Small builders, and households doing their own building, mix mortar and concrete where no ready-mix lorry comes. They need a portable electric concrete mixer that one person can wheel round a site, load by shovel and bucket, and empty onto the ground or into a barrow. It must pass through garden gates and doorways, stand outdoors on rough ground, and survive wet grit, knocks and splashing. It runs from an ordinary earthed socket, often on a long lead. After a power cut it must not restart by itself.

We are a steel fabricator of moderate size. We cut, form, machine, weld and paint, and can buy in castings, forgings, mouldings, sintered parts, rubber, springs, gearboxes, chains, belts, galvanising, electrical goods and standard hardware.

| Need | Target or limit |
|---|---|
| Output | 1,500 a year |
| Gross drum volume | at least 150 L |
| Batch | 125 kg, mixed and poured |
| Drum speed | 20 to 28 rpm |
| Clear mouth opening | at least 350 mm |
| Lower edge of mouth while loading | at most 1,200 mm above ground |
| Overall width | at most 750 mm |
| Empty mass | at most 100 kg |
| Hand force to start pouring a full batch | at most 400 N |
| Working life | 1,000 running hours |
| Supply | 220 V single phase, 10 A earthed socket |
| Electrical enclosures | IP54 |
| Works cost | at most €260 |

# The design

**1. What a full batch asks**

The batch weighs 125 × 9.81 = 1,230 N and the machine may weigh about 1,000 N, so wheels, frame and user deal with 2,230 N. I take the batch's drag on the turning drum as 150 N m, an estimate. There are three cases: mixing at rest, wheeling empty, and pouring, when the drum's axis passes through level and its overhang pulls hardest.

**2. Pour by rocking the whole machine**

A tilting yoke round the drum is the usual answer. Round a 680 mm drum, with 10 mm clearance and 30 mm arms, it is 760 mm wide, over the limit. A narrower drum would fit, and so would a yoke behind the drum, but either way the yoke adds trunnions, a lock and a moving drive to a machine already over its mass limit.

Instead, the frame rocks. It stands on two wheels and on two skid knees 461 mm ahead of the axle. The user lifts two loop handles, and the frame rolls over the knees until its noses, which rise at 26°, lie flat. The mouth's lower edge is then about 770 mm up. He tips further over the nose bar to drain the drum.

I estimate the loaded weight to act 170 mm behind the knees: 2,230 × 0.17 = 380 N m. Handles with 312 mm legs would end 919 mm behind the knees, and a straight lift would take 413 N, over the limit. The legs are therefore 412 mm long and the ends 1,019 mm behind the knees: 380/1.019 = 373 N.

**3. A drum that holds a batch and still drains**

- The drum is two cones with a cylindrical band between them, 676 mm inside. The cones and mouth ring alone hold 129 L; the 121 mm band adds 43 L, making 172 L.
- The axis rises 28°. At 45° the mouth's lower edge would stand near 1,260 mm, too high to load; at 28° it is at 1,050 mm. At 15° the pool below the lip would be about 250 mm deep, against 340 mm.
- The mouth is 416 mm clear, enough for a shovel. The mouth cone narrows at 20.4°, so its lower wall is level after 28 + 20.4 = 48.4° of rocking.
- Shells are 2 mm S235, the base 6 mm. Three 3 mm blades, 560 mm long and skewed 20°, lift the mix and work it toward the mouth. Their feet run far along both cones and they arch over the band, because a short foot ending in open sheet concentrates stress there once a turn.

**4. Carrying the drum from behind**

A fixed spindle leaves the mouth clear. Two sealed bearings, a 6208 and a 6207 with centres 97.5 mm apart, sit in a hub welded through the base. With the axis level, the batch 355 mm and the 43 kg drum 266 mm ahead of the socket give 1,230 × 0.355 + 425 × 0.266 = 550 N m. On the 40 mm spindle that is 32 × 550 / (π × 0.04³) = 88 MPa, comfortable for S355.

An inner cone braces the hub to the base, and a welded cap closes it, so no seal or fastener lies in the mix. One M20 screw draws the spindle into a socket under the head beam. The drum comes off with its spindle, once the pinion unit is lifted out.

**5. From 1,400 rpm to a slow drum**

One belt stage ahead of a 4:1 gear pair would need a pulley about 870 mm across, even at 28 rpm. Two belt stages fit. Taking the belts' pitch line 3 mm below the rims, the reduction is 249/69 × 284/69 × 56/14 = 59, giving 23.6 rpm.

A gear ring round the band would be about 730 mm wide before any guard. I put a 336 mm ring gear behind the base. The belt shafts stay horizontal, so the gears are bevels meeting at 28°. Both are grey iron with teeth as cast: cutting teeth would spend the cost target on accuracy that this speed doesn't need. Generous backlash and 1.5 mm tip clearance allow for it.

At full load the 1.1 kW motor gives 7.5 N m, or 111 N m at the pinion. I take that for a stall too, assuming that the upper belt slips above it. Tooth load bends the 20 mm pinion shaft at its front bearing to about 140 MPa, hence 42CrMo4.

**6. Setting belts and mesh on a welded frame**

Welds won't hold gear centres, so the pinion housing stands on 0 to 6 mm of shims and has slotted feet. The countershaft slides 40 mm in its bracket to tension the upper belt; then the motor shelf slides 100 mm to tension the lower. The stepped pulley turns on a greased bronze bush, cheaper than two more ball bearings.

**7. Frame and wheels**

Most of the frame is 50 × 30 × 2 box tube. The head beam is 50 × 50 × 5, because it takes the overhang; I estimate 120 MPa there as the frame racks. When the machine pivots on the nose bar, each nose bends under 1,115 N × 0.275 m = 307 N m, about 80 MPa. With half the loaded weight on each wheel, more than it carries at rest, the 25 × 3 tubular axle would see 1,115 × 0.05 = 56 N m, or 55 MPa.

**8. Power and guards**

At 70% efficiency and a power factor of 0.95, the motor draws 1,100 / (220 × 0.7 × 0.95) = 7.5 A. A no-volt switch by the handle prevents a restart. A hood covers the upper pulley and a folded cover the pinion.

**9. Making 1,500 a year**

- Frame tubes: saw to mitres, drill, MIG weld in a jig.
- Handles: bend to one radius.
- Shells and hoops: laser cut, roll, weld one seam each; only developable shapes.
- Plates and blades: laser cut, and fold where needed.
- Hub, housing and socket: turn with stock in the seats; bore or ream after welding.
- Gears: sand cast with draft; machine bores and faces.
- Large pulleys: cast A356, turn; broach the upper one.
- Motor pulley, spindle, shafts and bush: turn; broach or mill the keyways.
- Wheel discs: press and pierce.
- Wheel bushes: sintered bronze, to our drawing.
- Bought: motor, switch, belts, bearings, tyres, keys, clips and fasteners.

**10. Order of assembly**

1. Weld the frame, ream the socket, tap the post plate, paint.
2. Weld hub, base, pads, inner cone and cap; machine seats and pads in one set-up. Add shell and blades; paint.
3. Fit the wheels with washers and split pins.
4. Fit front bearing, spindle, rear bearing, circlip and ring gear, all from behind.
5. Draw the spindle into its socket at 150 N m.
6. Lower the pinion unit onto its shims, check the mesh through a full turn, bolt down.
7. Fit pulleys, countershaft, shelf, motor and switch.
8. Tension the upper belt, then the lower. Fit the guards; test the earth.

**11. Check against the brief**

| Target | Verdict |
|---|---|
| 1,500 a year | Not shown: the processes suit it, but the hours per machine, above all for welding, are to be worked out against the shop's |
| Volume | Met, 172 L gross |
| 125 kg batch | To be tested: spindle and axle hold by the sums above, the noses only at their present length; head beam and blades rest on estimates |
| Speed | Met, 23.6 rpm |
| Mouth | Met, 416 mm |
| Loading height | Met, 1,050 mm |
| Width | Met, 680 mm |
| Mass | Missed, 103 kg, and guards and longer noses add to it. Using up the spare 22 L would save only about 2 kg of band, and thinner shells would shorten the blade welds' life: will the buyer take a heavier machine? |
| Pouring force | Not shown yet: by estimate 380/1.019 = 373 N straight up; pushing up and forward, square to the line from the knees, takes 380/1.27 = 299 N. The straight lift is close for an estimated centre of weight, so it is to be measured with a full batch and all guards on; above 400 N, the handle legs must grow again |
| 1,000 hours | To be tested; blade welds estimated at 1,100 to 3,700 hours at full drag |
| Supply | Met at full load, about 7.5 A; starting on a long lead is to be tested |
| IP54 | Met by motor and switch as bought |
| Cost | Not costed, which must be done before release; cast teeth, stock tube, plain bush and shop-made wheels serve it |
| Rough ground, wet grit, knocks, splashing | To be tested, once the missing guards are on; sealed bearings, paint and solid tyres serve it. How far the full machine may lean sideways is to be worked out |

Trade-offs, and points that stay open:

- Nothing stops over-tipping. The machine balances near 43° empty, but near 31° with a stiff batch, and the user may have to hold back about 360 N. He must let the turning drum empty on the noses first. Let go, it can fall until the mouth touches, at 81°. The noses must run on past their bar, bent up another 24°, so that it comes to rest at 50°, just past draining; their reach, and their strength when a stiff batch falls on them, are to be worked out and tested, and so is emptying on rough ground with only 50 − 48.4 = 1.6° of fall in the drum's wall. Neither these noses nor the guards below are in the model that follows, and it can't be released without them.
- It can't be wheeled full. The loaded weight acts 291 mm ahead of the axle and the handle ends are 558 mm behind it, so lifting the skids would take 2,230 × 0.291 / 0.558 = 1,163 N. Empty, I estimate the weight to act 147 mm ahead of the axle, which takes 1,000 × 0.147 / 0.558 = 263 N.
- At 48.4° the mouth's lower edge is down to about 510 mm, too low for many barrows, so the last of a batch may have to go onto the ground. The buyer has yet to say whether that will do; if not, the nose bar must carry the machine higher.
- The drum can take more than 125 kg, which raises the pouring force. A plate stating the largest batch must be added.
- The lower belt and ring gear run open. Each must get a fixed guard that also closes off the point where it runs in, with room at the belt for the shelf's travel and a way in for the grease gun. Their shapes are to be worked out, and so is how the drum still comes off past the ring gear's guard.
- The upper belt has little reserve: its rating under the batch's drag is to be worked out, and a stronger belt chosen if it falls short. The bush needs regular grease.
- In a stall, the upper pulley's key needs help from the nut's clamping: alone, it would press on the cast A356 with 11,100 / (19 × 2.5) = 234 MPa, above its yield. A longer key and the nut's tightening torque must be settled before release.

design.py (build123d, millimetres) builds the pieces and their assembly, and ends with product, the parts list, where each made piece names the folder of its shop programs. Its other words: bodies: what moves as one, the first standing still; joins: how the copies of a body hold; joints: a tree, each at 0 in the pose drawn; couples: gears, screws, belts and cables; rolls: how it runs on the floor; cables: drawn only; order: each copy with the way it comes from, and how far; show: about six seconds of the product at work; slack: loose by nature, but captive; along: threaded on before the wire is fixed; in_place: wound, tied or threaded where it sits; carries: the load of its use; yearly: how many are made in a year; spec: the ratings, loads, sizes and flows of such a product. Part 1 of 2:

FILE: design.py
"""Electric concrete mixer, 150 L, on a rocking frame. The drum points to +x; the uprights stand at x = 0."""
import math

from build123d import *


def sin(a): return math.sin(math.radians(a))
def cos(a): return math.cos(math.radians(a))
def tan(a): return math.tan(math.radians(a))
def way(a): return Vector(cos(a), 0, sin(a))  # rises by a in the side view
def corner(wall): return min(2 * wall, 8)  # of a box tube


# Thread: across flats, head height, nut height, washer (outside, bore, thickness)
ISO = {6: (10, 4, 5.2, (12, 6.4, 1.6)), 8: (13, 5.3, 6.8, (16, 8.4, 1.6)), 10: (16, 6.4, 8.4, (20, 10.5, 2)),
       16: (24, 10, 14.8, (30, 17, 3)), 20: (30, 12.5, 18, (37, 21, 3))}

# Frame; box tubes are (width, height, wall)
TUBE, HEAD_TUBE, ARM_TUBE = (50, 30, 2), (50, 50, 5), (30, 30, 2)  # the head beam takes the drum's overhang
SEAT_TUBE, SEAT_LENGTH, SEAT_DROP, SEAT_HOLE = (50, 80, 4), 75, 35, 50.25  # under the head beam
FRAME_WIDTH, UPRIGHT_FOOT, UPRIGHT_TOP, HEAD_Z, CROSS_Z = 400, 120, 918, 922, 660
KNEE_X, RAIL_FALL, LEAN, NOSE_RISE, NOSE_LENGTH = 461, 19, 23.5, 26, 250  # the braces lean by LEAN
POST_LEAN, CAP_T = 18, 3
HANDLE_D, HANDLE_WALL, HANDLE_R, HANDLE_LEG, HANDLE_SPLAY, HANDLE_Z = 25, 2, 125, 412, 2, 759
TAB_LENGTH, TAB_FOOT, TAB_HEIGHT, TAB_T, TAB_BACK, TAB_PITCH, TAB_HOLE_Z = 94, 24, 32, 3, 90, 70, 20
LUG_WIDTH, LUG_DEPTH, LUG_HEIGHT, LUG_T, LUG_SLOT, LUG_TRAVEL = 76, 46, 102, 6, 17, 40
CRUSH_TUBE, CRUSH_HOLE = (16, 11, TUBE[0]), 16.25  # welded in and dressed flush; the shelf's bolts clamp on them
M6_HOLE, M8_HOLE, M10_HOLE = 6.6, 9, 11
SIDE_Y, INNER_WIDTH, FACE_X = (FRAME_WIDTH - TUBE[1]) / 2, FRAME_WIDTH - 2 * TUBE[1], TUBE[0] / 2
KNEE_MITRE = (RAIL_FALL + NOSE_RISE) / 2
KNEE = Vector(KNEE_X, 0, 0) + way(90 + NOSE_RISE - KNEE_MITRE) * (FACE_X / cos(KNEE_MITRE))
RAIL_LENGTH = (KNEE.X - FACE_X) / cos(RAIL_FALL)
HEAD_CROWN = Vector(-FACE_X, 0, HEAD_Z) + way(LEAN) * (HEAD_TUBE[0] / 2)
HEAD_SOLE = HEAD_CROWN + way(LEAN - 90) * HEAD_TUBE[0]
BRACE_LENGTH = ((HEAD_SOLE - KNEE).dot(way(90 - RAIL_FALL)) - FACE_X) / cos(RAIL_FALL + LEAN)

# Wheels
WHEEL_D, WHEEL_Y, TYRE_WIDTH, TREAD_WIDTH, RIB_PITCH = 305, 250, 56, 40, 7
RIM_D, DISC_T, DISC_HOLE, DISC_PCD, DISC_HOLES = 210, 1.5, 18, 155, 6
DISC_LINE, DISC_RADII = [(19.1, 23), (32, 23), (50, 14), (61, 0.75), (88, 0.75), (98, 20), (107, 24)], [30, 30, 8, 6, 6]
AXLE_D, AXLE_WALL, AXLE_HOLE, PIN_HOLE = 25, 3, 25.25, 4
WHEEL_HUB_D, WHEEL_HUB_BORE, WHEEL_HUB_MOUTH, WHEEL_HUB_LENGTH = 38, 32, 33.5, 66
BUSH_D, BUSH_LENGTH, BUSH_BORE, BUSH_FLANGE, BUSH_FLANGE_T = 32.08, 16, 25.3, 40, 3
AXLE_WASHER = (47, 26, 3)
AXLE_Z, HUB_REACH = WHEEL_D / 2, WHEEL_HUB_LENGTH / 2 + BUSH_FLANGE_T + 1  # end play for sawn and welded lengths
AXLE_SPACER = (34, 26, WHEEL_Y - HUB_REACH - FRAME_WIDTH / 2)
PIN_Y = WHEEL_Y + HUB_REACH + AXLE_WASHER[2] + PIN_HOLE / 2
AXLE_LENGTH = 2 * (PIN_Y + 8.5)

# Drum, along its axis from the back of its base; shells are (inside radius, place) at each end
TILT, OVERHANG, SHELL_T, SEAM_GAP, FIT_UP = 28, 95, 2, 0.5, 0.1
BASE_R, BAND_R, MOUTH_R, BAND_FROM, BAND_TO, MOUTH_AT = 133, 338, 208, 227, 348, 697
REAR_CONE = ((BASE_R, 0), (BAND_R, BAND_FROM - FIT_UP))
MOUTH_CONE = ((MOUTH_R, MOUTH_AT), (BAND_R, BAND_TO + FIT_UP))
RING_R, RING_FROM, RING_T, RING_WIDTH, SEAM, BAND_SEAM = 210.6, MOUTH_AT - 1, 3, 25, 77, 92
BASE_T, BASE_HOLE, GEAR_PCD, GEAR_BOLTS, VENT, VENT_AT = 6, 98.5, 210, 4, 8, 80
PAD_D, PAD_HOLE, PAD_RISE = 25, 25.4, 6  # the ring gear is bolted to these from outside
BLADES, BLADE_T, BLADE_AT, BLADE_LEAD, BLADE_R, BLADE_LIP, BLADE_ANGLE = 3, 3, 365, 20, 200, 35, 45
BLADE_REACH, BLADE_GAP = 280, (-150, 0)  # from its middle: to each end, and where it stands off the wall
BLADE_ARCH_R, FOOT_ARCS = 300, 3  # the arch over the band, from the drum's axis; each foot follows its cone in arcs
HUB_CAP_D, HUB_CAP_T = 88, 3  # welded on: the drum's bottom has no opening
INNER_CONE = ((51.05, 62), (121, BASE_T + FIT_UP / 2))  # braces the hub against the overhang and covers the gear bolts

# Ball bearings (bore, outside, width); turned pieces are steps of (diameter, length), from rear to front
B6208, B6207, B6204 = (40, 80, 18), (35, 72, 17), (20, 47, 14)
SPINDLE_CHAMFER, SHAFT_CHAMFER, SHOULDER_CHAMFER, CENTRE_DEPTH = 3, 1.2, 0.3, 3
HUB_FROM, REAR_BEARING, FRONT_BEARING = -63, -55, 43
HUB = [(98, BASE_T - HUB_FROM), (102, 64)]
HUB_BORE = [(79.98, 5.35), (83.5, 2.65), (79.98, 18), (73, 79), (71.98, 18), (64, 10)]  # DIN 472 groove, N7 seats for the 6208 and 6207
SOCKET, SPINDLE_WASHER = (50, 40, 71), (50, 21, 6)  # the spindle's tail is drawn into the socket from behind, with 150 N m
SPINDLE_FROM, SPINDLE = -124, [(39.95, 68), (39.98, 19), (48, 12), (42, 67), (34.98, 22)]  # g6 seats; the 6207 floats
SPINDLE_TAP, SPINDLE_DRILL = 47, 55
SPINDLE_RELIEF = (22, 14)  # the thread starts behind it, so that the screw stretches over 22 and keeps its preload
HUB_TO, SOCKET_FROM = HUB_FROM + sum(length for _, length in HUB), REAR_BEARING - SOCKET[2]
DRUM_AT = HEAD_SOLE + way(TILT - 90) * SEAT_DROP + way(TILT) * OVERHANG

# Bevel gears, stub teeth as cast; the shafts meet at the drum's tilt
MODULE, RING_TEETH, PRESSURE, SHIFT, ADDENDUM, DEDENDUM = 6, 56, 20, 0.2, 0.9, 1.15
RING_BACKLASH, PINION_BACKLASH, ROOT_ROUND = 1.5, 0.45, 0.35  # taken off each tooth; the ring's round roots, in modules
PINION_TEETH, PINION_FACE, ROOT_FLARE, FLANK_DRAFT = 14, 32, 0.7, 0.75  # its flanks draw from the sand
GEAR_FACE, GEAR_RIM_R, GEAR_WEB, GEAR_BOSS_D, GEAR_BORE = 30, 136, 12, 30, 98.2
GEAR_WINDOW, GEAR_WINDOW_PCD, GEAR_CLAMP_PCD, DRAFT, CAST_FILLET = 50, 180, 140, 3, 3
GEAR_BACK = GEAR_FACE + PAD_RISE
PINION_CONE = math.degrees(math.atan(sin(TILT) / (RING_TEETH / PINION_TEETH + cos(TILT))))
PITCH_POINT = DRUM_AT - way(TILT) * GEAR_BACK + way(TILT + 90) * (MODULE * RING_TEETH / 2)
PINION_X, PINION_Z = PITCH_POINT.X, PITCH_POINT.Z + MODULE * PINION_TEETH / 2

# Pinion shaft and housing
KEY, KEY_LENGTH, KEY_SUNK, KEY_RISE = 6, 25, 3.5, 2.8  # DIN 6885 keyways
SHAFT_SPACER, COLLAR = (28, 20.2, 15), 38
PINION_SHAFT = [(16, 26), (19.98, 54), (20.01, 14), (26, COLLAR), (20.01, 14), (19.98, 46), (10, 16.5)]  # M16, k6 seats and M10
PINION_WASHER = (30, 10.5, 2.5)
KEY_PLACES = (45, 177)
HOUSING, HOUSING_BORE = [(60, 76)], [(47.02, 4.15), (49.5, 1.85), (47.02, 66.2), (40, 3.8)]  # DIN 472 groove; the 6204s slide into H7 seats
MOUNT_WIDTH, MOUNT_T, MOUNT_PITCH, MOUNT_SLOT = 108, 8, (44, 82), (14, 10)  # the housing's feet shift 3 along and 1 across the post's plate
SHIM_T, FOOT_DROP = 3, 30.5  # a pack of 0 to 6 under the feet sets the depth of mesh
FRONT_6204 = PINION_X - SHAFT_SPACER[2] - B6204[2]
REAR_6204 = FRONT_6204 - COLLAR - B6204[2]
HOUSING_X, HOUSING_R = REAR_6204 - HOUSING_BORE[0][1] - HOUSING_BORE[1][1], HOUSING[0][0] / 2
SHAFT_X = FRONT_6204 - sum(length for _, length in PINION_SHAFT[:4])
MOUNT_X, FOOT_Z = HOUSING_X + HOUSING[0][1] / 2, PINION_Z - FOOT_DROP
FOOT_INNER, PLATE_Z = math.sqrt(HOUSING_R ** 2 - (FOOT_DROP - MOUNT_T) ** 2), FOOT_Z - SHIM_T - MOUNT_T
POST_LENGTH = (PLATE_Z - HEAD_CROWN.Z) / cos(POST_LEAN)

# Pulleys, grooved for A-section belts, 13 x 8; cogged ones, as the small pulleys are under a plain belt's least size
BELT_WIDTH, BELT_DEPTH, BELT_ANGLE, GROOVE_DEPTH, RIM_WIDTH, RIM_DEPTH = 13, 8, 36, 12, 20, 18
MOTOR_PULLEY_D, MOTOR_HUB_D, MOTOR_PULLEY_LENGTH, SET_SCREW_AT = 75, 45, 34, 27
MOTOR_KEYWAY = KEY + 0.1  # slides over the motor's key, on which the set screw then bears
LARGE_D, SMALL_D, STEP_LENGTH, GROOVE_STEP = 255, 75, 56, 31
UPPER_D, UPPER_HUB_D, UPPER_LENGTH, SPOKES, SPOKE_WIDTH, SPOKE_DEPTH = 290, 50, 40, 6, 20, 12
COUNTER_Z, STUB_D = 718, 28
JOURNAL, END_PLAY, GREASE_DEPTH, GREASE_HOLE, NIPPLE_TAP, TOMMY_HOLE, TOMMY_BACK = 21.92, 0.25, 56, 3, 10, 6, 12
PULLEY_BUSH, STEP_BORE = (28.07, 22.04, STEP_LENGTH + 2), 28
MOTOR_PULLEY = [(MOTOR_PULLEY_D, RIM_WIDTH), (MOTOR_HUB_D, MOTOR_PULLEY_LENGTH - RIM_WIDTH)]
LUG_SLOT_AT = COUNTER_Z - CROSS_Z
UPPER_FACE = REAR_6204 - SHAFT_SPACER[2]
UPPER_BELT_X = UPPER_FACE - RIM_WIDTH / 2
LOWER_BELT_X = UPPER_BELT_X - GROOVE_STEP
PULLEY_X = LOWER_BELT_X - RIM_WIDTH / 2
JOURNAL_X, JOURNAL_LENGTH, LUG_X = PULLEY_X - 1 - END_PLAY, PULLEY_BUSH[2] + 2 * END_PLAY, -LUG_DEPTH / 2
COUNTERSHAFT = [(16, 25), (JOURNAL, JOURNAL_LENGTH), (STUB_D, LUG_X - ISO[16][3][2] - JOURNAL_X - JOURNAL_LENGTH), (16, 34)]  # M16
TOMMY_AT = sum(length for _, length in COUNTERSHAFT[:3]) - TOMMY_BACK
COUNTER_X = JOURNAL_X - COUNTERSHAFT[0][1]

# Motor, IEC 80: shaft 19 x 40, axis height 80, foot holes on 100 x 125; and its shelf
MOTOR_X, MOTOR_H, MOTOR_SHAFT, MOTOR_SHAFT_LENGTH, FOOT_T = -103, 80, 19, 40, 10
FOOT_HOLES = [(x, y) for x in (50, 150) for y in (-62.5, 62.5)]
SHELF_Z, SHELF_FROM, SHELF_TO, SHELF_WIDTH, SHELF_T = 282, -109, 175, 220, 3
STRAP_WIDTH, STRAP_HEIGHT, STRAP_T, STRAP_Z, STRAP_SLOT, STRAP_SLOT_AT = 60, 204, 6, 189, 160, 96
STRAP_BOLTS = (296, 236)  # above and below the shelf, so that the belt cannot peel it off the uprights
MOTOR_Z, BAR_Z, BAR_LENGTH = SHELF_Z + MOTOR_H, SHELF_Z - SHELF_T - TUBE[1] / 2, INNER_WIDTH - 6
GLAND_AT, PLUG_AT = Vector(20, -55, 92), Vector(-100, -125, 262)
EARTH_AT, SHELF_EARTH_Y, FRAME_EARTH_Z = Vector(100, 66, FOOT_T - MOTOR_H), 98, 345  # the motor's outer terminal and two studs
TERMINAL, TERMINAL_REACH = (12, 6.4, 0.8), 20
SWITCH, SWITCH_Z, SWITCH_EAR_T, SWITCH_EARS = (60, 96, 56), 770, 3, [(-12, -58), (12, 58)]  # outside the far upright, by the handle
SWITCH_GLAND, LEAD_GLAND_AT = Vector(-15, SWITCH[1] / 2, 30), Vector(125, 55, 92)

# Guards, over the upper pulley and the pinion only: the lower belt and the ring gear run open
GUARD_T, GUARD_R, GUARD_FROM, GUARD_TO, GUARD_HEM = 1.5, 172, -176, -60, 781
COVER_FROM, COVER_TO, COVER_WIDTH, COVER_HEIGHT, BOSS_X = -70, 47, 116, 92, -54
BOSS_D, BOSS_HEIGHT, BOSS_TAP, SADDLE_HOLE = 20, 24, 15, 20.4
SADDLE_WIDTH, SADDLE_DEPTH, SADDLE_T, SADDLE_FROM, SADDLE_TO = 112.2, 20, 3, COVER_FROM, -10  # the cover sits on it and cannot swivel
LOCK_WASHER = (16.6, 8.7, 2.5)  # under the cover's bolt, whose grip is too short to keep it tight
GUARD_DROP, COVER_Z = PINION_Z - GUARD_HEM, PINION_Z + HOUSING_R + BOSS_HEIGHT
HANDLE_END = Vector(-HANDLE_D / 2 * sin(HANDLE_SPLAY), 0, HANDLE_R * cos(HANDLE_SPLAY) + HANDLE_LEG * sin(HANDLE_SPLAY))
TAB_AT = Vector(-FACE_X, 0, HANDLE_Z) + HANDLE_END - way(HANDLE_SPLAY) * TAB_BACK + way(90 + HANDLE_SPLAY) * (HANDLE_D / 2)
GUARD_BOLTS = [TAB_AT + way(HANDLE_SPLAY) * (s * TAB_PITCH / 2) + way(90 + HANDLE_SPLAY) * TAB_HOLE_Z for s in (-1, 1)]

# Sawn tubes: section, length, (mitre, bevel) at the start and at the end
SAWN = {"upright": (TUBE, UPRIGHT_TOP - UPRIGHT_FOOT - FACE_X * tan(60), (0, 0), (60, 0)),
        "rail": (TUBE, RAIL_LENGTH, (-RAIL_FALL, 0), (-KNEE_MITRE, 0)),
        "near_nose": (TUBE, NOSE_LENGTH, (KNEE_MITRE, 0), (0, 45)),
        "far_nose": (TUBE, NOSE_LENGTH, (KNEE_MITRE, 0), (0, -45)),
        "nose_bar": (TUBE, 2 * SIDE_Y, (0, -45), (0, 45)),
        "brace": (TUBE, BRACE_LENGTH, (0, 0), (RAIL_FALL + LEAN, 0)),
        "head_beam": (HEAD_TUBE, FRAME_WIDTH - 2 * CAP_T, (0, 0), (0, 0)),
        "crossmember": (TUBE, INNER_WIDTH, (0, 0), (0, 0)),
        "spindle_seat": (SEAT_TUBE, SEAT_LENGTH, (TILT - LEAN, 0), (0, 0)),
        "post": (HEAD_TUBE, POST_LENGTH, (POST_LEAN - LEAN, 0), (POST_LEAN, 0)),
        "shelf_bar": (TUBE, BAR_LENGTH, (0, 0), (0, 0)),
        "shelf_arm": (ARM_TUBE, SHELF_TO - FACE_X, (0, 0), (0, 0))}
LOW = (Align.CENTER, Align.CENTER, Align.MIN)


def box_tube(section, length, start=(0, 0), end=(0, 0)):
    """Box tube along x from 0, each end sawn at (mitre, bevel)."""
    w, h, wall = section
    with BuildPart() as tube:
        with BuildSketch(Plane.YZ.offset(-2 * w)):
            RectangleRounded(w, h, corner(wall))
            RectangleRounded(w - 2 * wall, h - 2 * wall, corner(wall) - wall, mode=Mode.SUBTRACT)
        extrude(amount=length + 4 * w)
        for x, (mitre, bevel), keep in ((0, start, Keep.TOP), (length, end, Keep.BOTTOM)):
            split(bisect_by=Plane((x, 0, 0), z_dir=(1, -tan(mitre), -tan(bevel))), keep=keep)
    return tube.part


def contour(steps, z=0, side=1, chamfer=1, shoulder=None):
    """(radius, z) along turned steps, or along a bore with side -1; corners that face an end are chamfered."""
    sizes, points = [side * d / 2 for d, _ in steps], []
    for i, (d, length) in enumerate(steps):
        low, high = (max(0, min(shoulder or chamfer, sizes[i] - max(rest))) if rest else chamfer for rest in (sizes[:i], sizes[i + 1:]))
        points += [(d / 2 - side * low, z), (d / 2, z + low), (d / 2, z + length - high), (d / 2 - side * high, z + length)]
        z += length
    return [p for p, q in zip(points, [None] + points) if q is None or math.dist(p, q) > 1e-6]


def turned(steps, bore=None, z=0, chamfer=1, shoulder=None, centres=(False, False)):
    """A stepped piece, with a bore or with 60 degree centre holes in its rear and front ends."""
    outside = contour(steps, z, 1, chamfer, shoulder)
    end, mouth = outside[-1][1], CENTRE_DEPTH * tan(30)
    rear = [(mouth, z), (0, z + CENTRE_DEPTH)] if centres[0] else [(0, z)]
    front = [(0, end - CENTRE_DEPTH), (mouth, end)] if centres[1] else [(0, end)]
    inside = contour(bore, z, -1, 0.5) if bore else rear + front
    with BuildPart() as piece:
        with BuildSketch(Plane.XZ):
            Polygon(*outside, *inside[::-1], align=None)
        revolve(axis=Axis.Z)
    return piece.part


def sleeve(d, bore, length):
    return turned([(d, length)], [(bore, length)], chamfer=0.5)


def ring(d, bore, thickness):
    with BuildPart() as piece:
        Cylinder(d / 2, thickness, align=LOW)
        Hole(bore / 2)
    return piece.part


def folded(points, thickness, radius=None):
    """Section of sheet along a centre line; the inside radius is one thickness unless centre-line radii are given."""
    with BuildSketch() as section:
        with BuildLine():
            FilletPolyline(*points, radius=radius or 1.5 * thickness)
        trace(line_width=thickness)
    return section.sketch


def channel(width, depth, t):
    return folded([((t - width) / 2, -depth), ((t - width) / 2, -t / 2), ((width - t) / 2, -t / 2), ((width - t) / 2, -depth)], t)


def shell(small, large, t=SHELL_T):
    """Rolled sheet between two inside circles, with its butt seam toward +x."""
    inside = [Vector(*small), Vector(*large)]
    run = (inside[1] - inside[0]).normalized()
    out = Vector(run.Y, -run.X) * math.copysign(t, run.Y)
    gap = math.degrees(SEAM_GAP / small[0])
    with BuildPart() as piece:
        with BuildSketch(Plane.XZ.rotated((0, 0, gap / 2))):
            Polygon(*inside, inside[1] + out, inside[0] + out, align=None)
        revolve(axis=Axis.Z, revolution_arc=360 - gap)
    return piece.part


# ---- Frame

def make_upright():
    with BuildPart() as upright:
        add(box_tube(*SAWN["upright"]))
        split(bisect_by=Plane((HEAD_Z - UPRIGHT_FOOT, FACE_X, 0), z_dir=(-sin(LEAN), cos(LEAN), 0)))
        with Locations((AXLE_Z - UPRIGHT_FOOT, 0, 0)):
            Hole(AXLE_HOLE / 2)
        with Locations([Plane.XZ.shift_origin((z - UPRIGHT_FOOT, 0, 0)) for z in STRAP_BOLTS]):
            Hole(CRUSH_HOLE / 2)
    return upright.part


def make_rail(): return box_tube(*SAWN["rail"])
def make_near_nose(): return box_tube(*SAWN["near_nose"])
def make_far_nose(): return box_tube(*SAWN["far_nose"])
def make_nose_bar(): return box_tube(*SAWN["nose_bar"])
def make_brace(): return box_tube(*SAWN["brace"])
def make_head_beam(): return box_tube(*SAWN["head_beam"])
def make_crossmember(): return box_tube(*SAWN["crossmember"])
def make_post(): return box_tube(*SAWN["post"])
def make_shelf_bar(): return box_tube(*SAWN["shelf_bar"])
def make_shelf_arm(): return box_tube(*SAWN["shelf_arm"])


def make_spindle_seat():
    with BuildPart() as seat:
        add(box_tube(*SAWN["spindle_seat"]))
        with Locations(Plane.XZ.shift_origin((SEAT_DROP, 0, 0))):
            Hole(SEAT_HOLE / 2)
    return seat.part


def mount_bolts(): return GridLocations(*MOUNT_PITCH, 2, 2)


def mount_outline():
    with BuildSketch() as outline:
        RectangleRounded(HOUSING[0][1], MOUNT_WIDTH, 4)
    return outline.sketch


def make_post_plate():
    with BuildPart() as plate:
        extrude(mount_outline(), amount=MOUNT_T)
        Hole(VENT / 2)
        with mount_bolts():
            Hole(4)  # M8
    return plate.part


def make_housing_shim():
    with BuildPart() as shim:
        extrude(mount_outline(), amount=SHIM_T)
        with mount_bolts():
            Hole(M8_HOLE / 2)
    return shim.part

def make_housing_foot():
    with BuildPart() as foot:
        with BuildSketch():
            add(mount_outline())
            with mount_bolts():
                SlotOverall(*MOUNT_SLOT, mode=Mode.SUBTRACT)
            split(bisect_by=Plane((0, FOOT_INNER, 0), z_dir=(0, 1, 0)))
        extrude(amount=MOUNT_T)
    return foot.part


def make_head_cap():
    with BuildPart() as cap:
        with BuildSketch():
            RectangleRounded(*HEAD_TUBE[:2], corner(HEAD_TUBE[2]))
        extrude(amount=CAP_T)
    return cap.part


def make_handle():
    with BuildPart() as handle:
        with BuildLine(Plane.XZ) as path:
            end, bend = HANDLE_END, HANDLE_END - way(HANDLE_SPLAY) * HANDLE_LEG
            top = Line((end.X, end.Z), (bend.X, bend.Z))
            JernArc(top @ 1, top % 1, HANDLE_R, 180 - 2 * HANDLE_SPLAY)
            Line((bend.X, -bend.Z), (end.X, -end.Z))
        with BuildSketch(Plane(end, z_dir=way(HANDLE_SPLAY))):
            Circle(HANDLE_D / 2)
            Circle(HANDLE_D / 2 - HANDLE_WALL, mode=Mode.SUBTRACT)
        sweep(path=path.line)
    return handle.part

def make_guard_tab():
    with BuildPart() as tab:
        with BuildSketch(Plane.YZ):
            add(folded([(TAB_FOOT, TAB_T / 2), (TAB_T / 2, TAB_T / 2), (TAB_T / 2, TAB_HEIGHT)], TAB_T))
        extrude(amount=TAB_LENGTH / 2, both=True)
        with Locations(Plane.XZ.shift_origin((0, 0, TAB_HOLE_Z))), GridLocations(TAB_PITCH, 0, 2, 1):
            Hole(M8_HOLE / 2)
    return tab.part


def make_lug():
    """The countershaft slides in its slot to tension the upper belt."""
    with BuildPart() as lug:
        with BuildSketch(Plane.YZ):
            add(channel(LUG_WIDTH, LUG_DEPTH, LUG_T))
        extrude(amount=LUG_HEIGHT)
        with BuildSketch(), Locations((LUG_SLOT_AT, 0)):
            SlotCenterToCenter(LUG_TRAVEL, LUG_SLOT)
        extrude(amount=-LUG_T, mode=Mode.SUBTRACT)
    return lug.part


def make_spindle():
    with BuildPart() as spindle:
        add(turned(SPINDLE, z=SPINDLE_FROM, chamfer=SPINDLE_CHAMFER, shoulder=SHOULDER_CHAMFER))
        with Locations((0, 0, SPINDLE_FROM)):
            r, depth = SPINDLE_RELIEF[0] / 2, SPINDLE_RELIEF[1]
            Cylinder(r, depth, align=LOW, mode=Mode.SUBTRACT)
            with Locations((0, 0, depth)):
                Cone(r, 0, r / tan(59), align=LOW, mode=Mode.SUBTRACT)  # the drill's point leads the tap in
            Cylinder(10, SPINDLE_TAP, align=LOW, mode=Mode.SUBTRACT)  # M20
            Cylinder(8.75, SPINDLE_DRILL, align=LOW, mode=Mode.SUBTRACT)
    return spindle.part


def make_spindle_socket(): return sleeve(*SOCKET)
def make_housing(): return turned(HOUSING, HOUSING_BORE)
def make_crush_tube(): return ring(*CRUSH_TUBE)
def make_axle_spacer(): return ring(*AXLE_SPACER)


def make_axle():
    with BuildPart() as axle:
        add(turned([(AXLE_D, AXLE_LENGTH)], [(AXLE_D - 2 * AXLE_WALL, AXLE_LENGTH)], -AXLE_LENGTH / 2))
        with Locations(Plane.YZ), GridLocations(0, 2 * PIN_Y, 1, 2):
            Hole(PIN_HOLE / 2)
    return axle.part


# ---- Motor shelf

def make_shelf():
    with BuildPart() as shelf:
        with BuildSketch():
            with Locations(((SHELF_FROM + SHELF_TO) / 2, 0)):
                RectangleRounded(SHELF_TO - SHELF_FROM, SHELF_WIDTH, 2)
            with Locations([(MOTOR_X + x, y) for x, y in FOOT_HOLES]):
                Circle(M8_HOLE / 2, mode=Mode.SUBTRACT)
        extrude(amount=SHELF_T)
    return shelf.part


def make_strap():
    """The shelf slides down its slot to tension the lower belt."""
    with BuildPart() as strap:
        with BuildSketch():
            with Locations((STRAP_HEIGHT / 2, (STRAP_WIDTH - TUBE[1]) / 2)):
                RectangleRounded(STRAP_HEIGHT, STRAP_WIDTH, 3)
            with Locations((STRAP_SLOT_AT, 0)):
                SlotCenterToCenter(STRAP_SLOT, M10_HOLE, mode=Mode.SUBTRACT)
        extrude(amount=STRAP_T / 2, both=True)
    return strap.part


# ---- Wheels

def disc_section():
    with BuildSketch() as section:
        add(folded(DISC_LINE, DISC_T, DISC_RADII))
        Rectangle(RIM_D, RIM_D, mode=Mode.INTERSECT)
    return section.sketch


def make_wheel_disc():
    with BuildPart() as disc:
        with BuildSketch(Plane.XZ):
            add(disc_section())
        revolve(axis=Axis.Z)
        with PolarLocations(DISC_PCD / 2, DISC_HOLES):
            Hole(DISC_HOLE / 2)
    return disc.part


def make_wheel_hub():
    with BuildPart() as hub:
        add(ring(WHEEL_HUB_D, WHEEL_HUB_BORE, WHEEL_HUB_LENGTH))
        chamfer(hub.edges().filter_by(GeomType.CIRCLE).sort_by(SortBy.RADIUS)[:2], (WHEEL_HUB_MOUTH - WHEEL_HUB_BORE) / 2)
    return hub.part


def make_wheel_bush():
    with BuildPart() as bush:
        Cylinder(BUSH_FLANGE / 2, BUSH_FLANGE_T, align=LOW)
        with BuildSketch():
            Circle(BUSH_D / 2)
        extrude(amount=-BUSH_LENGTH)
        Hole(BUSH_BORE / 2)
    return bush.part


# ---- Drum

def make_rear_cone(): return shell(*REAR_CONE)
def make_band(): return shell((BAND_R, BAND_FROM), (BAND_R, BAND_TO))
def make_mouth_cone(): return shell(*MOUTH_CONE)
def make_mouth_ring(): return shell((RING_R, RING_FROM), (RING_R, RING_FROM + RING_WIDTH), RING_T)
def make_inner_cone(): return shell(*INNER_CONE)
def make_hub(): return turned(HUB, HUB_BORE, HUB_FROM, shoulder=SHOULDER_CHAMFER)
def make_gear_pad(): return ring(PAD_D, 10, PAD_RISE + BASE_T)  # M10


def gear_bolts(): return PolarLocations(GEAR_PCD / 2, GEAR_BOLTS, 180 / GEAR_BOLTS)
def clamp_holes(): return PolarLocations(GEAR_CLAMP_PCD / 2, GEAR_BOLTS, 180 / GEAR_BOLTS)


def make_base():
    with BuildPart() as base:
        add(ring(2 * (BASE_R - FIT_UP), BASE_HOLE, BASE_T))
        with gear_bolts():
            Hole(PAD_HOLE / 2)
        with Locations((VENT_AT, 0)):
            Hole(VENT / 2)
    return base.part


def blade_edge(x, cone):
    """Where the skewed blade meets the inside of a cone, at x along it."""
    (r0, a0), (r1, a1) = cone
    faces = [Vector(x, s * BLADE_T / 2).rotate(Axis.Z, BLADE_LEAD) for s in (-1, 1)]
    return x, min(math.sqrt((r0 + (r1 - r0) * (BLADE_AT + p.X - a0) / (a1 - a0) - FIT_UP) ** 2 - p.Y ** 2) for p in faces)


def blade_outline(inner):
    """A foot on the rear cone and one on the mouth cone, each from the lip's bend to the band, which it bridges; down to the radius inner."""
    rear, front = ([blade_edge(a + (b - a) * n / (2 * FOOT_ARCS), cone) for n in range(2 * FOOT_ARCS + 1)]
                   for a, b, cone in ((-BLADE_REACH, BLADE_GAP[0], REAR_CONE), (BLADE_GAP[1], BLADE_REACH, MOUTH_CONE)))
    edge = [*rear, (sum(BLADE_GAP) / 2, BLADE_ARCH_R), *front][::-1]
    with BuildSketch() as outline:
        with BuildLine():
            Polyline(rear[0], (-BLADE_REACH, inner), (BLADE_REACH, inner), front[-1])
            for n in range(0, len(edge) - 1, 2):
                ThreePointArc(*edge[n:n + 3])
        make_face()
    return outline.sketch


def make_blade():
    """Its rear end and its lip lead, so that it lifts the mix and works it toward the mouth."""
    with BuildPart() as blade:
        with BuildSketch(Plane.YZ):
            add(folded([(BAND_R, 0), (BLADE_R, 0), (BLADE_R - BLADE_LIP * cos(BLADE_ANGLE), -BLADE_LIP * sin(BLADE_ANGLE))], BLADE_T))
        extrude(amount=BLADE_REACH, both=True)
        extrude(blade_outline(BASE_R), amount=BLADE_LIP, both=True, mode=Mode.INTERSECT)
    return blade.part


def make_hub_cap():
    with BuildPart() as cap:
        Cylinder(HUB_CAP_D / 2, HUB_CAP_T, align=LOW)
    return cap.part


# ---- Gears

def bevel_teeth(teeth, cone, shift, backlash, face, phase=0, stock=0, flare=0, thinning=0, rounding=0):
    """A straight bevel gear from its heel at z = 0 toward its apex, a tooth at +x (phase 0.5: a gap); each flank is an arc on the involute."""
    pitch = MODULE * teeth / 2
    virtual, apex = pitch / cos(cone), pitch / tan(cone)
    base = virtual * cos(PRESSURE)

    def involute(r):
        a = math.acos(min(1, base / r))
        return math.tan(a) - a

    def flank(rise, more):
        half = (MODULE * (math.pi / 2 + 2 * shift * tan(PRESSURE)) - backlash + 2 * more) / (2 * virtual) + involute(virtual) - involute(virtual + rise)
        return apex * tan(cone + math.degrees(math.atan(rise * sin(cone) / pitch))), math.degrees(half / cos(cone))

    with BuildPart() as gear:
        for z in (-stock, face + stock):
            thin = z * tan(thinning)
            root, middle, tip = (flank(MODULE * (shift + k), more) for k, more in ((rounding - DEDENDUM, flare - thin), (0, -thin / 2), (ADDENDUM, 0)))
            floor = flank(MODULE * (shift - DEDENDUM), 0)
            at = lambda p, side, n: Vector(p[0] * (1 - z / apex), 0).rotate(Axis.Z, 360 / teeth * (n + phase) + side * p[1])
            edges = [e for n in range(teeth) for e in (
                Edge.make_three_point_arc(at(root, -1, n), at(middle, -1, n), at(tip, -1, n)), Edge.make_line(at(tip, -1, n), at(tip, 1, n)),
                Edge.make_three_point_arc(at(tip, 1, n), at(middle, 1, n), at(root, 1, n)),
                Edge.make_three_point_arc(at(root, 1, n), at(floor, 0, n + 0.5), at(root, -1, n + 1)))]
            with BuildSketch(Plane.XY.offset(z)):
                add(Face(Wire(edges)))
        loft(ruled=True)
    return gear.part


def ring_gear_casting(stock=0):
    """Toothed rim on a flat web; four bosses bear on the pads of the drum's base."""
    with BuildPart() as gear:
        add(bevel_teeth(RING_TEETH, TILT - PINION_CONE, -SHIFT, RING_BACKLASH, GEAR_FACE, 0.5, rounding=ROOT_ROUND))
        rise = GEAR_FACE + stock - GEAR_WEB
        with Locations((0, 0, GEAR_WEB)):
            Cone(GEAR_RIM_R, GEAR_RIM_R + rise * tan(DRAFT), rise, align=LOW, mode=Mode.SUBTRACT)
            with gear_bolts():
                Cone(GEAR_BOSS_D / 2, GEAR_BOSS_D / 2 - rise * tan(DRAFT), rise, align=LOW)
        fillet(gear.edges().filter_by_position(Axis.Z, GEAR_WEB - 0.1, GEAR_WEB + 0.1), CAST_FILLET)
        with PolarLocations(GEAR_WINDOW_PCD / 2, GEAR_BOLTS):
            Cone(GEAR_WINDOW / 2, GEAR_WINDOW / 2 + GEAR_WEB * tan(DRAFT), GEAR_WEB, align=LOW, mode=Mode.SUBTRACT)
    return gear.part


def make_ring_gear():
    with BuildPart() as gear:
        add(ring_gear_casting())
        Hole(GEAR_BORE / 2)
        with clamp_holes():
            Hole(M6_HOLE / 2)  # the casting is screwed to the mill's table by these
        with gear_bolts():
            Hole(M10_HOLE / 2)
    return gear.part


def keyed_bore(d, length, width=KEY):
    with BuildPart() as bore:
        Cylinder(d / 2, length, align=LOW)
        Box(d / 2 + KEY_RISE, width, length, align=(Align.MIN, Align.CENTER, Align.MIN))
    return bore.part


def pinion_casting(stock=0):
    return bevel_teeth(PINION_TEETH, PINION_CONE, SHIFT, PINION_BACKLASH, PINION_FACE, 0, stock, ROOT_FLARE, FLANK_DRAFT)


def make_pinion():
    with BuildPart() as pinion:
        add(pinion_casting())
        add(keyed_bore(B6204[0], PINION_FACE), mode=Mode.SUBTRACT)
    return pinion.part


def make_pinion_shaft():
    with BuildPart() as shaft:
        add(turned(PINION_SHAFT, chamfer=SHAFT_CHAMFER, shoulder=SHOULDER_CHAMFER, centres=(True, True)))
        with BuildSketch(Plane.YZ.offset(B6204[0] / 2 - KEY_SUNK)), Locations([(0, z) for z in KEY_PLACES]):
            SlotOverall(KEY_LENGTH, KEY, rotation=90)
        extrude(amount=KEY, mode=Mode.SUBTRACT)
    return shaft.part


def make_shaft_spacer(): return sleeve(*SHAFT_SPACER)


# ---- Pulleys

def groove_angle(d): return 34 if d <= 118 else 38  # ISO 4183


def vee(d, z, depth, angle):
    """Corners of a belt's section, or of its groove, at the rim of diameter d."""
    floor = BELT_WIDTH / 2 - depth * tan(angle / 2)
    return [(d / 2, z - BELT_WIDTH / 2), (d / 2, z + BELT_WIDTH / 2), (d / 2 - depth, z + floor), (d / 2 - depth, z - floor)]


def groove(d, z):
    with BuildPart() as cut:
        with BuildSketch(Plane.XZ):
            Polygon(*vee(d, z, GROOVE_DEPTH, groove_angle(d)), align=None)
        revolve(axis=Axis.Z)
    return cut.part


def pulley_casting(d, hub_d, length, stock=0):
    """Flat-backed rim, spokes and hub, with stock on the faces that are turned."""
    rim, foot = d / 2 - RIM_DEPTH, hub_d / 2 + 3
    lean = tan(DRAFT / 2) if stock else 0
    with BuildPart() as pulley:
        with BuildSketch(Plane.XZ) as section:
            Polygon((0, -stock), (d / 2 + stock + (RIM_WIDTH + 2 * stock) * lean, -stock), (d / 2 + stock, RIM_WIDTH + stock),
                    (rim + (RIM_WIDTH + stock - SPOKE_DEPTH) * tan(DRAFT), RIM_WIDTH + stock), (rim, SPOKE_DEPTH), (foot + 1, SPOKE_DEPTH),
                    (foot + 1 - (RIM_WIDTH - SPOKE_DEPTH) * tan(DRAFT), RIM_WIDTH),
                    *([] if stock else [(hub_d / 2, RIM_WIDTH)]), (hub_d / 2 + stock, length + stock), (0, length + stock), align=None)
            fillet(section.vertices().filter_by_position(Axis.Y, SPOKE_DEPTH, SPOKE_DEPTH), CAST_FILLET)
        revolve(axis=Axis.Z)
        with BuildSketch() as windows:
            Circle(rim - 5)
            Circle(foot + 8, mode=Mode.SUBTRACT)
            with PolarLocations(d / 4, SPOKES):
                Rectangle(d / 2, SPOKE_WIDTH, mode=Mode.SUBTRACT)
            fillet(windows.vertices(), 2 * CAST_FILLET)
        for window in windows.faces():
            extrude(window, amount=SPOKE_DEPTH, taper=-DRAFT, mode=Mode.SUBTRACT)
            if stock:
                extrude(window, amount=-stock, taper=DRAFT, mode=Mode.SUBTRACT)
    return pulley.part


def make_upper_pulley():
    with BuildPart() as pulley:
        add(pulley_casting(UPPER_D, UPPER_HUB_D, UPPER_LENGTH))
        add([groove(UPPER_D, RIM_WIDTH / 2), keyed_bore(B6204[0], UPPER_LENGTH)], mode=Mode.SUBTRACT)
    return pulley.part


def make_stepped_pulley():
    with BuildPart() as pulley:
        add(pulley_casting(LARGE_D, SMALL_D, STEP_LENGTH))
        add([groove(LARGE_D, RIM_WIDTH / 2), groove(SMALL_D, RIM_WIDTH / 2 + GROOVE_STEP)], mode=Mode.SUBTRACT)
        Hole(STEP_BORE / 2)
    return pulley.part


def make_motor_pulley():
    with BuildPart() as pulley:
        add(turned(MOTOR_PULLEY, chamfer=0.5))
        add([groove(MOTOR_PULLEY_D, RIM_WIDTH / 2), keyed_bore(MOTOR_SHAFT, MOTOR_PULLEY_LENGTH, MOTOR_KEYWAY)], mode=Mode.SUBTRACT)
        with Locations(Plane.YZ.shift_origin((0, 0, SET_SCREW_AT))):
            Cylinder(3, MOTOR_HUB_D, align=LOW, mode=Mode.SUBTRACT)  # M6
    return pulley.part


def make_pulley_bush(): return sleeve(*PULLEY_BUSH)


def make_countershaft():
    """Grease passes from the nipple in its end to the middle of the journal; a bar in the cross hole holds it against its nuts."""
    with BuildPart() as shaft:
        add(turned(COUNTERSHAFT, chamfer=SHAFT_CHAMFER, shoulder=SHOULDER_CHAMFER))
        Cylinder(2.5, GREASE_DEPTH, align=LOW, mode=Mode.SUBTRACT)
        Cylinder(3, NIPPLE_TAP, align=LOW, mode=Mode.SUBTRACT)  # M6
        with Locations(Plane.YZ.shift_origin((0, 0, GREASE_DEPTH - GREASE_HOLE))):
            Cylinder(GREASE_HOLE / 2, STUB_D, align=LOW, mode=Mode.SUBTRACT)
        with Locations(Plane.XZ.shift_origin((0, 0, TOMMY_AT))):
            Hole(TOMMY_HOLE / 2)
    return shaft.part


# ---- Guards


def guard_outline(r):
    with BuildSketch() as outline:
        with BuildLine():
            Polyline((r, 0), (r, -GUARD_DROP), (-r, -GUARD_DROP), (-r, 0))
            ThreePointArc((-r, 0), (0, r), (r, 0))
        make_face()
    return outline.sketch


def make_guard_hood():
    with BuildPart() as hood:
        with BuildSketch(Plane.YZ.offset(GUARD_FROM)):
            add(guard_outline(GUARD_R))
            add(guard_outline(GUARD_R - GUARD_T), mode=Mode.SUBTRACT)
        extrude(amount=GUARD_TO - GUARD_FROM, dir=(1, 0, 0))
        with Locations([Plane.XZ.shift_origin((p.X, 0, p.Z - PINION_Z)) for p in GUARD_BOLTS]):
            Hole(M8_HOLE / 2)
    return hood.part


def make_guard_back():
    with BuildPart() as back:
        extrude(guard_outline(GUARD_R), amount=GUARD_T, dir=(0, 0, 1))
    return back.part


def make_pinion_cover():
    with BuildPart() as cover:
        with BuildSketch(Plane.YZ.offset(COVER_FROM - BOSS_X)):
            add(channel(COVER_WIDTH, COVER_HEIGHT, GUARD_T))
        extrude(amount=COVER_TO - COVER_FROM)
        Hole(M8_HOLE / 2)
    return cover.part


def make_cover_saddle():
    with BuildPart() as saddle:
        with BuildSketch(Plane.YZ.offset(SADDLE_FROM - BOSS_X)):
            add(channel(SADDLE_WIDTH, SADDLE_DEPTH, SADDLE_T))
        extrude(amount=SADDLE_TO - SADDLE_FROM)
        Hole(SADDLE_HOLE / 2)
    return saddle.part


def make_cover_boss():
    """Plug-welded into the saddle from above, dressed flush, and then tapped."""
    with BuildPart() as boss:
        Cylinder(BOSS_D / 2, BOSS_HEIGHT, align=LOW)
        with Locations((0, 0, BOSS_HEIGHT)):
            Hole(4, BOSS_TAP)  # M8
            Hole(3.4, BOSS_TAP + 3)
    return boss.part


# ---- Bought parts

def hexagon(flats, height):
    with BuildPart() as head:
        with BuildSketch():
            RegularPolygon(flats / 2, 6, major_radius=False)
        extrude(amount=height)
        add(turned([(flats * 1.16, height)], chamfer=flats * 0.08), mode=Mode.INTERSECT)
    return head.part

def make_bolt(d, length):
    with BuildPart() as bolt:
        add(hexagon(*ISO[d][:2]))
        with BuildSketch():
            Circle(d / 2)
        extrude(amount=-length)
    return bolt.part


def make_nut(d):
    """With a nylon insert."""
    flats, _, height, _ = ISO[d]
    with BuildPart() as nut:
        add(hexagon(flats, height))
        with Locations((0, 0, height)):
            Cone(0.47 * flats, 0.4 * flats, 0.3 * d, align=LOW)
        Hole(d / 2)
    return nut.part


def make_washer(d): return ring(*ISO[d][3])
def make_inner_ring(d, outside, width): return sleeve(d + 0.32 * (outside - d), d, width)
def make_outer_ring(d, outside, width): return sleeve(outside, d + 0.32 * (outside - d) + 0.6, width)


def make_circlip(groove_d, width, thickness):
    with BuildPart() as clip:
        add(ring(groove_d, groove_d - 2 * width, thickness))
        Box(groove_d, 2 * width, thickness, align=(Align.MIN, Align.CENTER, Align.MIN), mode=Mode.SUBTRACT)
    return clip.part


def make_key():
    with BuildPart() as key:
        with BuildSketch(Plane.YZ.offset(B6204[0] / 2 - KEY_SUNK)):
            SlotOverall(KEY_LENGTH, KEY, rotation=90)
        extrude(amount=KEY)
    return key.part


def make_set_screw():
    with BuildPart() as screw:
        add(turned([(6, 10)], z=-10, chamfer=0.6))
        with BuildSketch():
            RegularPolygon(1.5, 6, major_radius=False)
        extrude(amount=-3.5, mode=Mode.SUBTRACT)
    return screw.part


def make_grease_nipple():
    with BuildPart() as nipple:
        add(hexagon(7, 3))
        add(turned([(6, 5.5), (5, 3), (4.5, 4), (6.5, 4)], z=-5.5))
        Hole(0.75)
    return nipple.part


def make_axle_washer(): return ring(*AXLE_WASHER)
def make_pinion_washer(): return ring(*PINION_WASHER)
def make_spindle_washer(): return ring(*SPINDLE_WASHER)

def make_cover_lock_washer(): return ring(*LOCK_WASHER)


def make_terminal():
    with BuildPart() as terminal:
        add(ring(*TERMINAL))
        with Locations((5, 0, 0)):
            Box(8, 5, TERMINAL[2], align=(Align.MIN, Align.CENTER, Align.MIN))
        with BuildSketch(Plane.YZ.offset(TERMINAL_REACH)), Locations((0, 2.4)):
            Circle(2.2)
        extrude(amount=-9)
    return terminal.part


def make_split_pin():
    """As fitted: the eye on one side of the axle, the legs bent round the other."""
    r = AXLE_D / 2 + 1
    with BuildPart() as pin:
        Cylinder(1.85, 2 * r + 1)
        with Locations(Plane.XZ.shift_origin((0, 0, r + 2.1))):
            Torus(2.6, 1.1)
        with BuildSketch(Plane.YZ.rotated((0, -55, 0))), Locations((0, -r)):
            Rectangle(3.2, 2)
        revolve(axis=Axis.Y, revolution_arc=110)
    return pin.part


def make_belt(low_d, high_d, centres):
    """Round a pulley at the origin and one at centres along x."""
    wrap = math.degrees(math.acos((low_d - high_d) / 2 / centres))
    out = Vector(cos(wrap), sin(wrap))
    a, b = out * (low_d / 2), Vector(centres, 0) + out * (high_d / 2)
    with BuildPart() as belt:
        with BuildLine() as path:
            ThreePointArc((a.X, -a.Y), (-low_d / 2, 0), a)
            Line(a, b)
            ThreePointArc(b, (centres + high_d / 2, 0), (b.X, -b.Y))
            Line((b.X, -b.Y), (a.X, -a.Y))
        with BuildSketch(Plane.XZ.rotated((0, 0, -wrap))):
            Polygon(*vee(low_d, 0, BELT_DEPTH, BELT_ANGLE), align=None)
        sweep(path=path.line)
    return belt.part


def make_tyre():
    """Solid rubber; its bead fills the channel between the two discs."""
    (wall_r, wall_z), (lip_r, lip_z) = DISC_LINE[-2], (RIM_D / 2, DISC_LINE[-1][1] - 1)
    with BuildPart() as tyre:
        with BuildSketch(Plane.XZ) as section:
            with BuildLine():
                Polyline((lip_r, lip_z), (wall_r, wall_z), (wall_r - 7, 6), (wall_r - 7, 0), (WHEEL_D / 2, 0), (WHEEL_D / 2, TREAD_WIDTH / 2 - 6))
                wall = ThreePointArc((lip_r, lip_z), (WHEEL_D / 2 - 28, TYRE_WIDTH / 2), (WHEEL_D / 2 - 7, TREAD_WIDTH / 2 + 4))
                RadiusArc(wall @ 1, (WHEEL_D / 2, TREAD_WIDTH / 2 - 6), 11)
            make_face()
            add(disc_section(), mode=Mode.SUBTRACT)
            with Locations((WHEEL_D / 2 + 0.4, RIB_PITCH / 2), (WHEEL_D / 2 + 0.4, 1.5 * RIB_PITCH)):
                Circle(1.2, mode=Mode.SUBTRACT)
            add(section.faces().sort_by(SortBy.AREA)[-1], mode=Mode.REPLACE)
            mirror(about=Plane.XZ)
        revolve(axis=Axis.Z)
    return tyre.part


def make_motor():
    """Along x from the shaft's shoulder: end shield, finned frame on two feet, fan cowl."""
    with BuildPart() as motor:
        with BuildSketch():
            Polygon((0, 0), (0, 24), (4, 50), (14, 66), (30, 66), (30, 63), (165, 63), (165, 75), (196, 75), (200, 73), (226, 73), (244, 60), (244, 0), align=None)
        revolve(axis=Axis.X)
        with BuildSketch(Plane.YZ.offset(30)):
            with GridLocations(0, 10, 1, 9):
                Rectangle(160, 3)
            with GridLocations(10, 0, 9, 1):
                Rectangle(3, 160)
            Circle(75, mode=Mode.INTERSECT)
        extrude(amount=131)
        with Locations(Plane.YZ.offset(12)), PolarLocations(68, 4, 45):
            Cylinder(7, 26, align=LOW)
        with Locations((100, 0, -MOTOR_H)):
            with GridLocations(0, 115, 1, 2):
                Box(124, 39, FOOT_T, align=LOW)
            with GridLocations(0, 84, 1, 2):
                Box(100, 8, 36, align=LOW)
        with Locations([(x, y, FOOT_T - MOTOR_H) for x, y in FOOT_HOLES]):
            Hole(5, FOOT_T)
        with Locations(EARTH_AT):
            Cylinder(5, 6, align=LOW)
        with Locations((85, 0, 66)):
            Box(100, 88, 20)
        with Locations((72, -74, 0)):
            Box(56, 4, 32)
        with Locations([Plane.XZ.shift_origin((65, 0, z)) for z in (-42, 42)]):  # bosses for side feet
            Box(14, 18, 136)
            with Locations((0, 0, -68), (0, 0, 68)):
                Cylinder(3.5, 20, mode=Mode.SUBTRACT)
        with Locations(Plane.YZ.offset(206)), PolarLocations(82, 4, 45):  # the cowl's dents and screws
            Cylinder(13, 30, align=LOW, mode=Mode.SUBTRACT)
        with Locations(Plane.YZ.offset(172)), PolarLocations(75, 3, 90):
            Cylinder(3.5, 5, rotation=(0, 90, 0))
        with BuildSketch(Plane.YZ.offset(244)), GridLocations(12, 12, 7, 7):
            Rectangle(8, 8)
        extrude(amount=-4, mode=Mode.SUBTRACT)
        with Locations(Plane.YZ):
            Cylinder(MOTOR_SHAFT / 2 + 0.55, 60, align=LOW, mode=Mode.SUBTRACT)
    return motor.part


def make_motor_box():
    """Holds the terminals and the cut-out; the capacitor lies under a screwed cover."""
    with BuildPart() as box:
        with Locations((82, 0, 76)):
            Box(148, 110, 52, align=LOW)
        fillet(box.edges().filter_by(Axis.Z) + box.edges().group_by(Axis.Z)[-1], 7)
        with Locations(Plane.YZ.offset(38)), Locations((-45, 102)):
            Cylinder(24, 114, align=LOW)
        with Locations(Plane.XZ.offset(55)), Locations((44, 112), (146, 112)):
            Cylinder(2.5, 13, align=LOW)
        with Locations((36, 0, 127.2)):
            Box(1, 110, 1, align=LOW, mode=Mode.SUBTRACT)
    return box.part


def make_switch():
    """An enclosure on two ears, with a start button, a larger stop button and a gland."""
    with BuildPart() as switch:
        Box(*SWITCH, align=LOW)
        fillet(switch.edges().filter_by(Axis.Z), 6)
        with Locations(SWITCH_EARS):
            Box(18, 22, SWITCH_EAR_T, align=LOW)
            Hole(M6_HOLE / 2)
        with Locations((0, 22, SWITCH[2])):
            Cylinder(11, 4, align=LOW)
        with Locations((0, -18, SWITCH[2])):
            Cylinder(18, 12, align=LOW)
        add(Pos(SWITCH_GLAND) * Rot(-90, 0, 0) * make_gland())
    return switch.part


def make_motor_shaft():
    with BuildPart() as shaft:
        add(turned([(MOTOR_SHAFT, MOTOR_SHAFT_LENGTH), (MOTOR_SHAFT + 1, 60)], z=-MOTOR_SHAFT_LENGTH, chamfer=0.5))
        with BuildSketch(Plane.YZ.offset(MOTOR_SHAFT / 2 - KEY_SUNK)), Locations((0, -MOTOR_SHAFT_LENGTH / 2)):
            SlotOverall(32, KEY, rotation=90)
        extrude(amount=KEY)
    return shaft.part


def make_gland():
    with BuildPart() as gland:
        add(hexagon(20, 18))
        add(turned([(18, 24)], chamfer=3))
        with Locations((0, 0, 24)):
            Hole(4, 20)
    return gland.part


def make_plug():
    with BuildPart() as plug:
        Box(34, 16, 36)
        fillet(plug.edges(), 6)
        with Locations((0, 0, 18)):
            Cone(8, 5, 18, align=LOW)
        with Locations((0, 0, -27.5)), GridLocations(9.5, 0, 3, 1):
            Cylinder(2, 19)
    return plug.part


# ---- Places

def beside(point, angle, y=0):
    """Local x runs at that angle in the side view, local z toward the viewer."""
    return Plane(Vector(point) + Vector(0, y, 0), way(angle), (0, -1, 0)).location


def across(point, angle, length):
    """Local x runs across the frame, centred; local y runs at that angle."""
    return Plane(Vector(point) - Vector(0, length / 2, 0), (0, 1, 0), way(angle - 90) * -1).location


def forward(x, z, y=0, up=-1): return Plane((x, y, z), (0, 0, up), (1, 0, 0)).location
def rearward(x, z, y=0): return Plane((x, y, z), (0, 0, -1), (-1, 0, 0)).location
def outward(s, y, x=0, z=AXLE_Z): return Plane((x, s * y, z), (1, 0, 0), (0, s, 0)).location
def drum(a=0, turn=0): return Plane(DRUM_AT, way(TILT + 90), way(TILT)).location * Pos(0, 0, a) * Rot(0, 0, turn)


SIDES, FLIP = (-1, 1), Rot(180, 0, 0)
NOSE_TIP, HEAD_MIDDLE = KNEE + way(NOSE_RISE) * NOSE_LENGTH, (HEAD_CROWN + HEAD_SOLE) / 2
SWITCH_AT = outward(1, FRAME_WIDTH / 2 + ISO[6][1], 0, SWITCH_Z)
EARTH_STUDS = [Pos(0, SHELF_EARTH_Y, SHELF_Z + ISO[6][1]), Plane((0, INNER_WIDTH / 2 - ISO[6][1], FRAME_EARTH_Z), (0, 0, 1), (0, -1, 0)).location]

if __name__ == "__main__":
    motor_at, feet = Pos(MOTOR_X, 0, MOTOR_Z), [Pos(MOTOR_X + x, y, SHELF_Z) for x, y in FOOT_HOLES]
    guard_bolts = [outward(s, GUARD_R, p.X, p.Z) for s in SIDES for p in GUARD_BOLTS]
    m8_seats = [*(p * Pos(0, 0, FOOT_T) for p in feet), *(p * Pos(0, 0, TAB_T) for p in guard_bolts)]
    mount_seats = [Pos(MOUNT_X, 0, FOOT_Z + MOUNT_T) * p for p in mount_bolts()]
    strap_bolts = [(z, s * SIDE_Y) for s in SIDES for z in STRAP_BOLTS]
    strap_seats, gear_seats = [rearward(-FACE_X - STRAP_T, z, y) for z, y in strap_bolts], [drum(-GEAR_BACK) * p * FLIP for p in gear_bolts()]
    m16_seats = [rearward(UPPER_FACE - UPPER_LENGTH, PINION_Z), forward(LUG_X + LUG_T, COUNTER_Z), rearward(JOURNAL_X, COUNTER_Z)]
    assembly = Compound(children=[
        *[beside((0, 0, UPRIGHT_FOOT), 90, s * SIDE_Y) * make_upright() for s in SIDES],  # Upright
        *[beside(KNEE - way(-RAIL_FALL) * RAIL_LENGTH, -RAIL_FALL, s * SIDE_Y) * make_rail() for s in SIDES],  # Rail
        *[beside(HEAD_SOLE, LEAN - 90, s * SIDE_Y) * make_brace() for s in SIDES],  # Brace
        beside(KNEE, NOSE_RISE, -SIDE_Y) * make_near_nose(),  # Near nose-1
        beside(KNEE, NOSE_RISE, SIDE_Y) * make_far_nose(),  # Far nose-1
        across(NOSE_TIP, NOSE_RISE + 90, 2 * SIDE_Y) * FLIP * make_nose_bar(),  # Nose bar-1
        across(HEAD_MIDDLE, LEAN, FRAME_WIDTH - 2 * CAP_T) * make_head_beam(),  # Head beam-1
        *[beside(HEAD_MIDDLE, LEAN, y) * make_head_cap() for y in (CAP_T - FRAME_WIDTH / 2, FRAME_WIDTH / 2)],  # Head cap
        across((0, 0, CROSS_Z - TUBE[1] / 2), 0, INNER_WIDTH) * make_crossmember(),  # Crossmember-1
        beside(HEAD_SOLE, TILT - 90) * make_spindle_seat(),  # Spindle seat-1
        drum(SOCKET_FROM) * make_spindle_socket(),  # Spindle socket-1
        beside(HEAD_CROWN, 90 + POST_LEAN) * make_post(),  # Post-1
        Pos(MOUNT_X, 0, PLATE_Z) * make_post_plate(),  # Post plate-1
        Pos(MOUNT_X, 0, FOOT_Z - SHIM_T) * make_housing_shim(),  # Housing shim-1
        forward(HOUSING_X, PINION_Z) * make_housing(),  # Housing-1
        *[Pos(MOUNT_X, 0, FOOT_Z) * Rot(0, 0, 90 - 90 * s) * make_housing_foot() for s in SIDES],  # Housing foot
        *[p * Pos(0, 0, ISO[8][3][2]) * make_bolt(8, 25) for p in mount_seats],  # Housing bolt
        Pos(BOSS_X, 0, PINION_Z + HOUSING_R) * make_cover_boss(),  # Cover boss-1
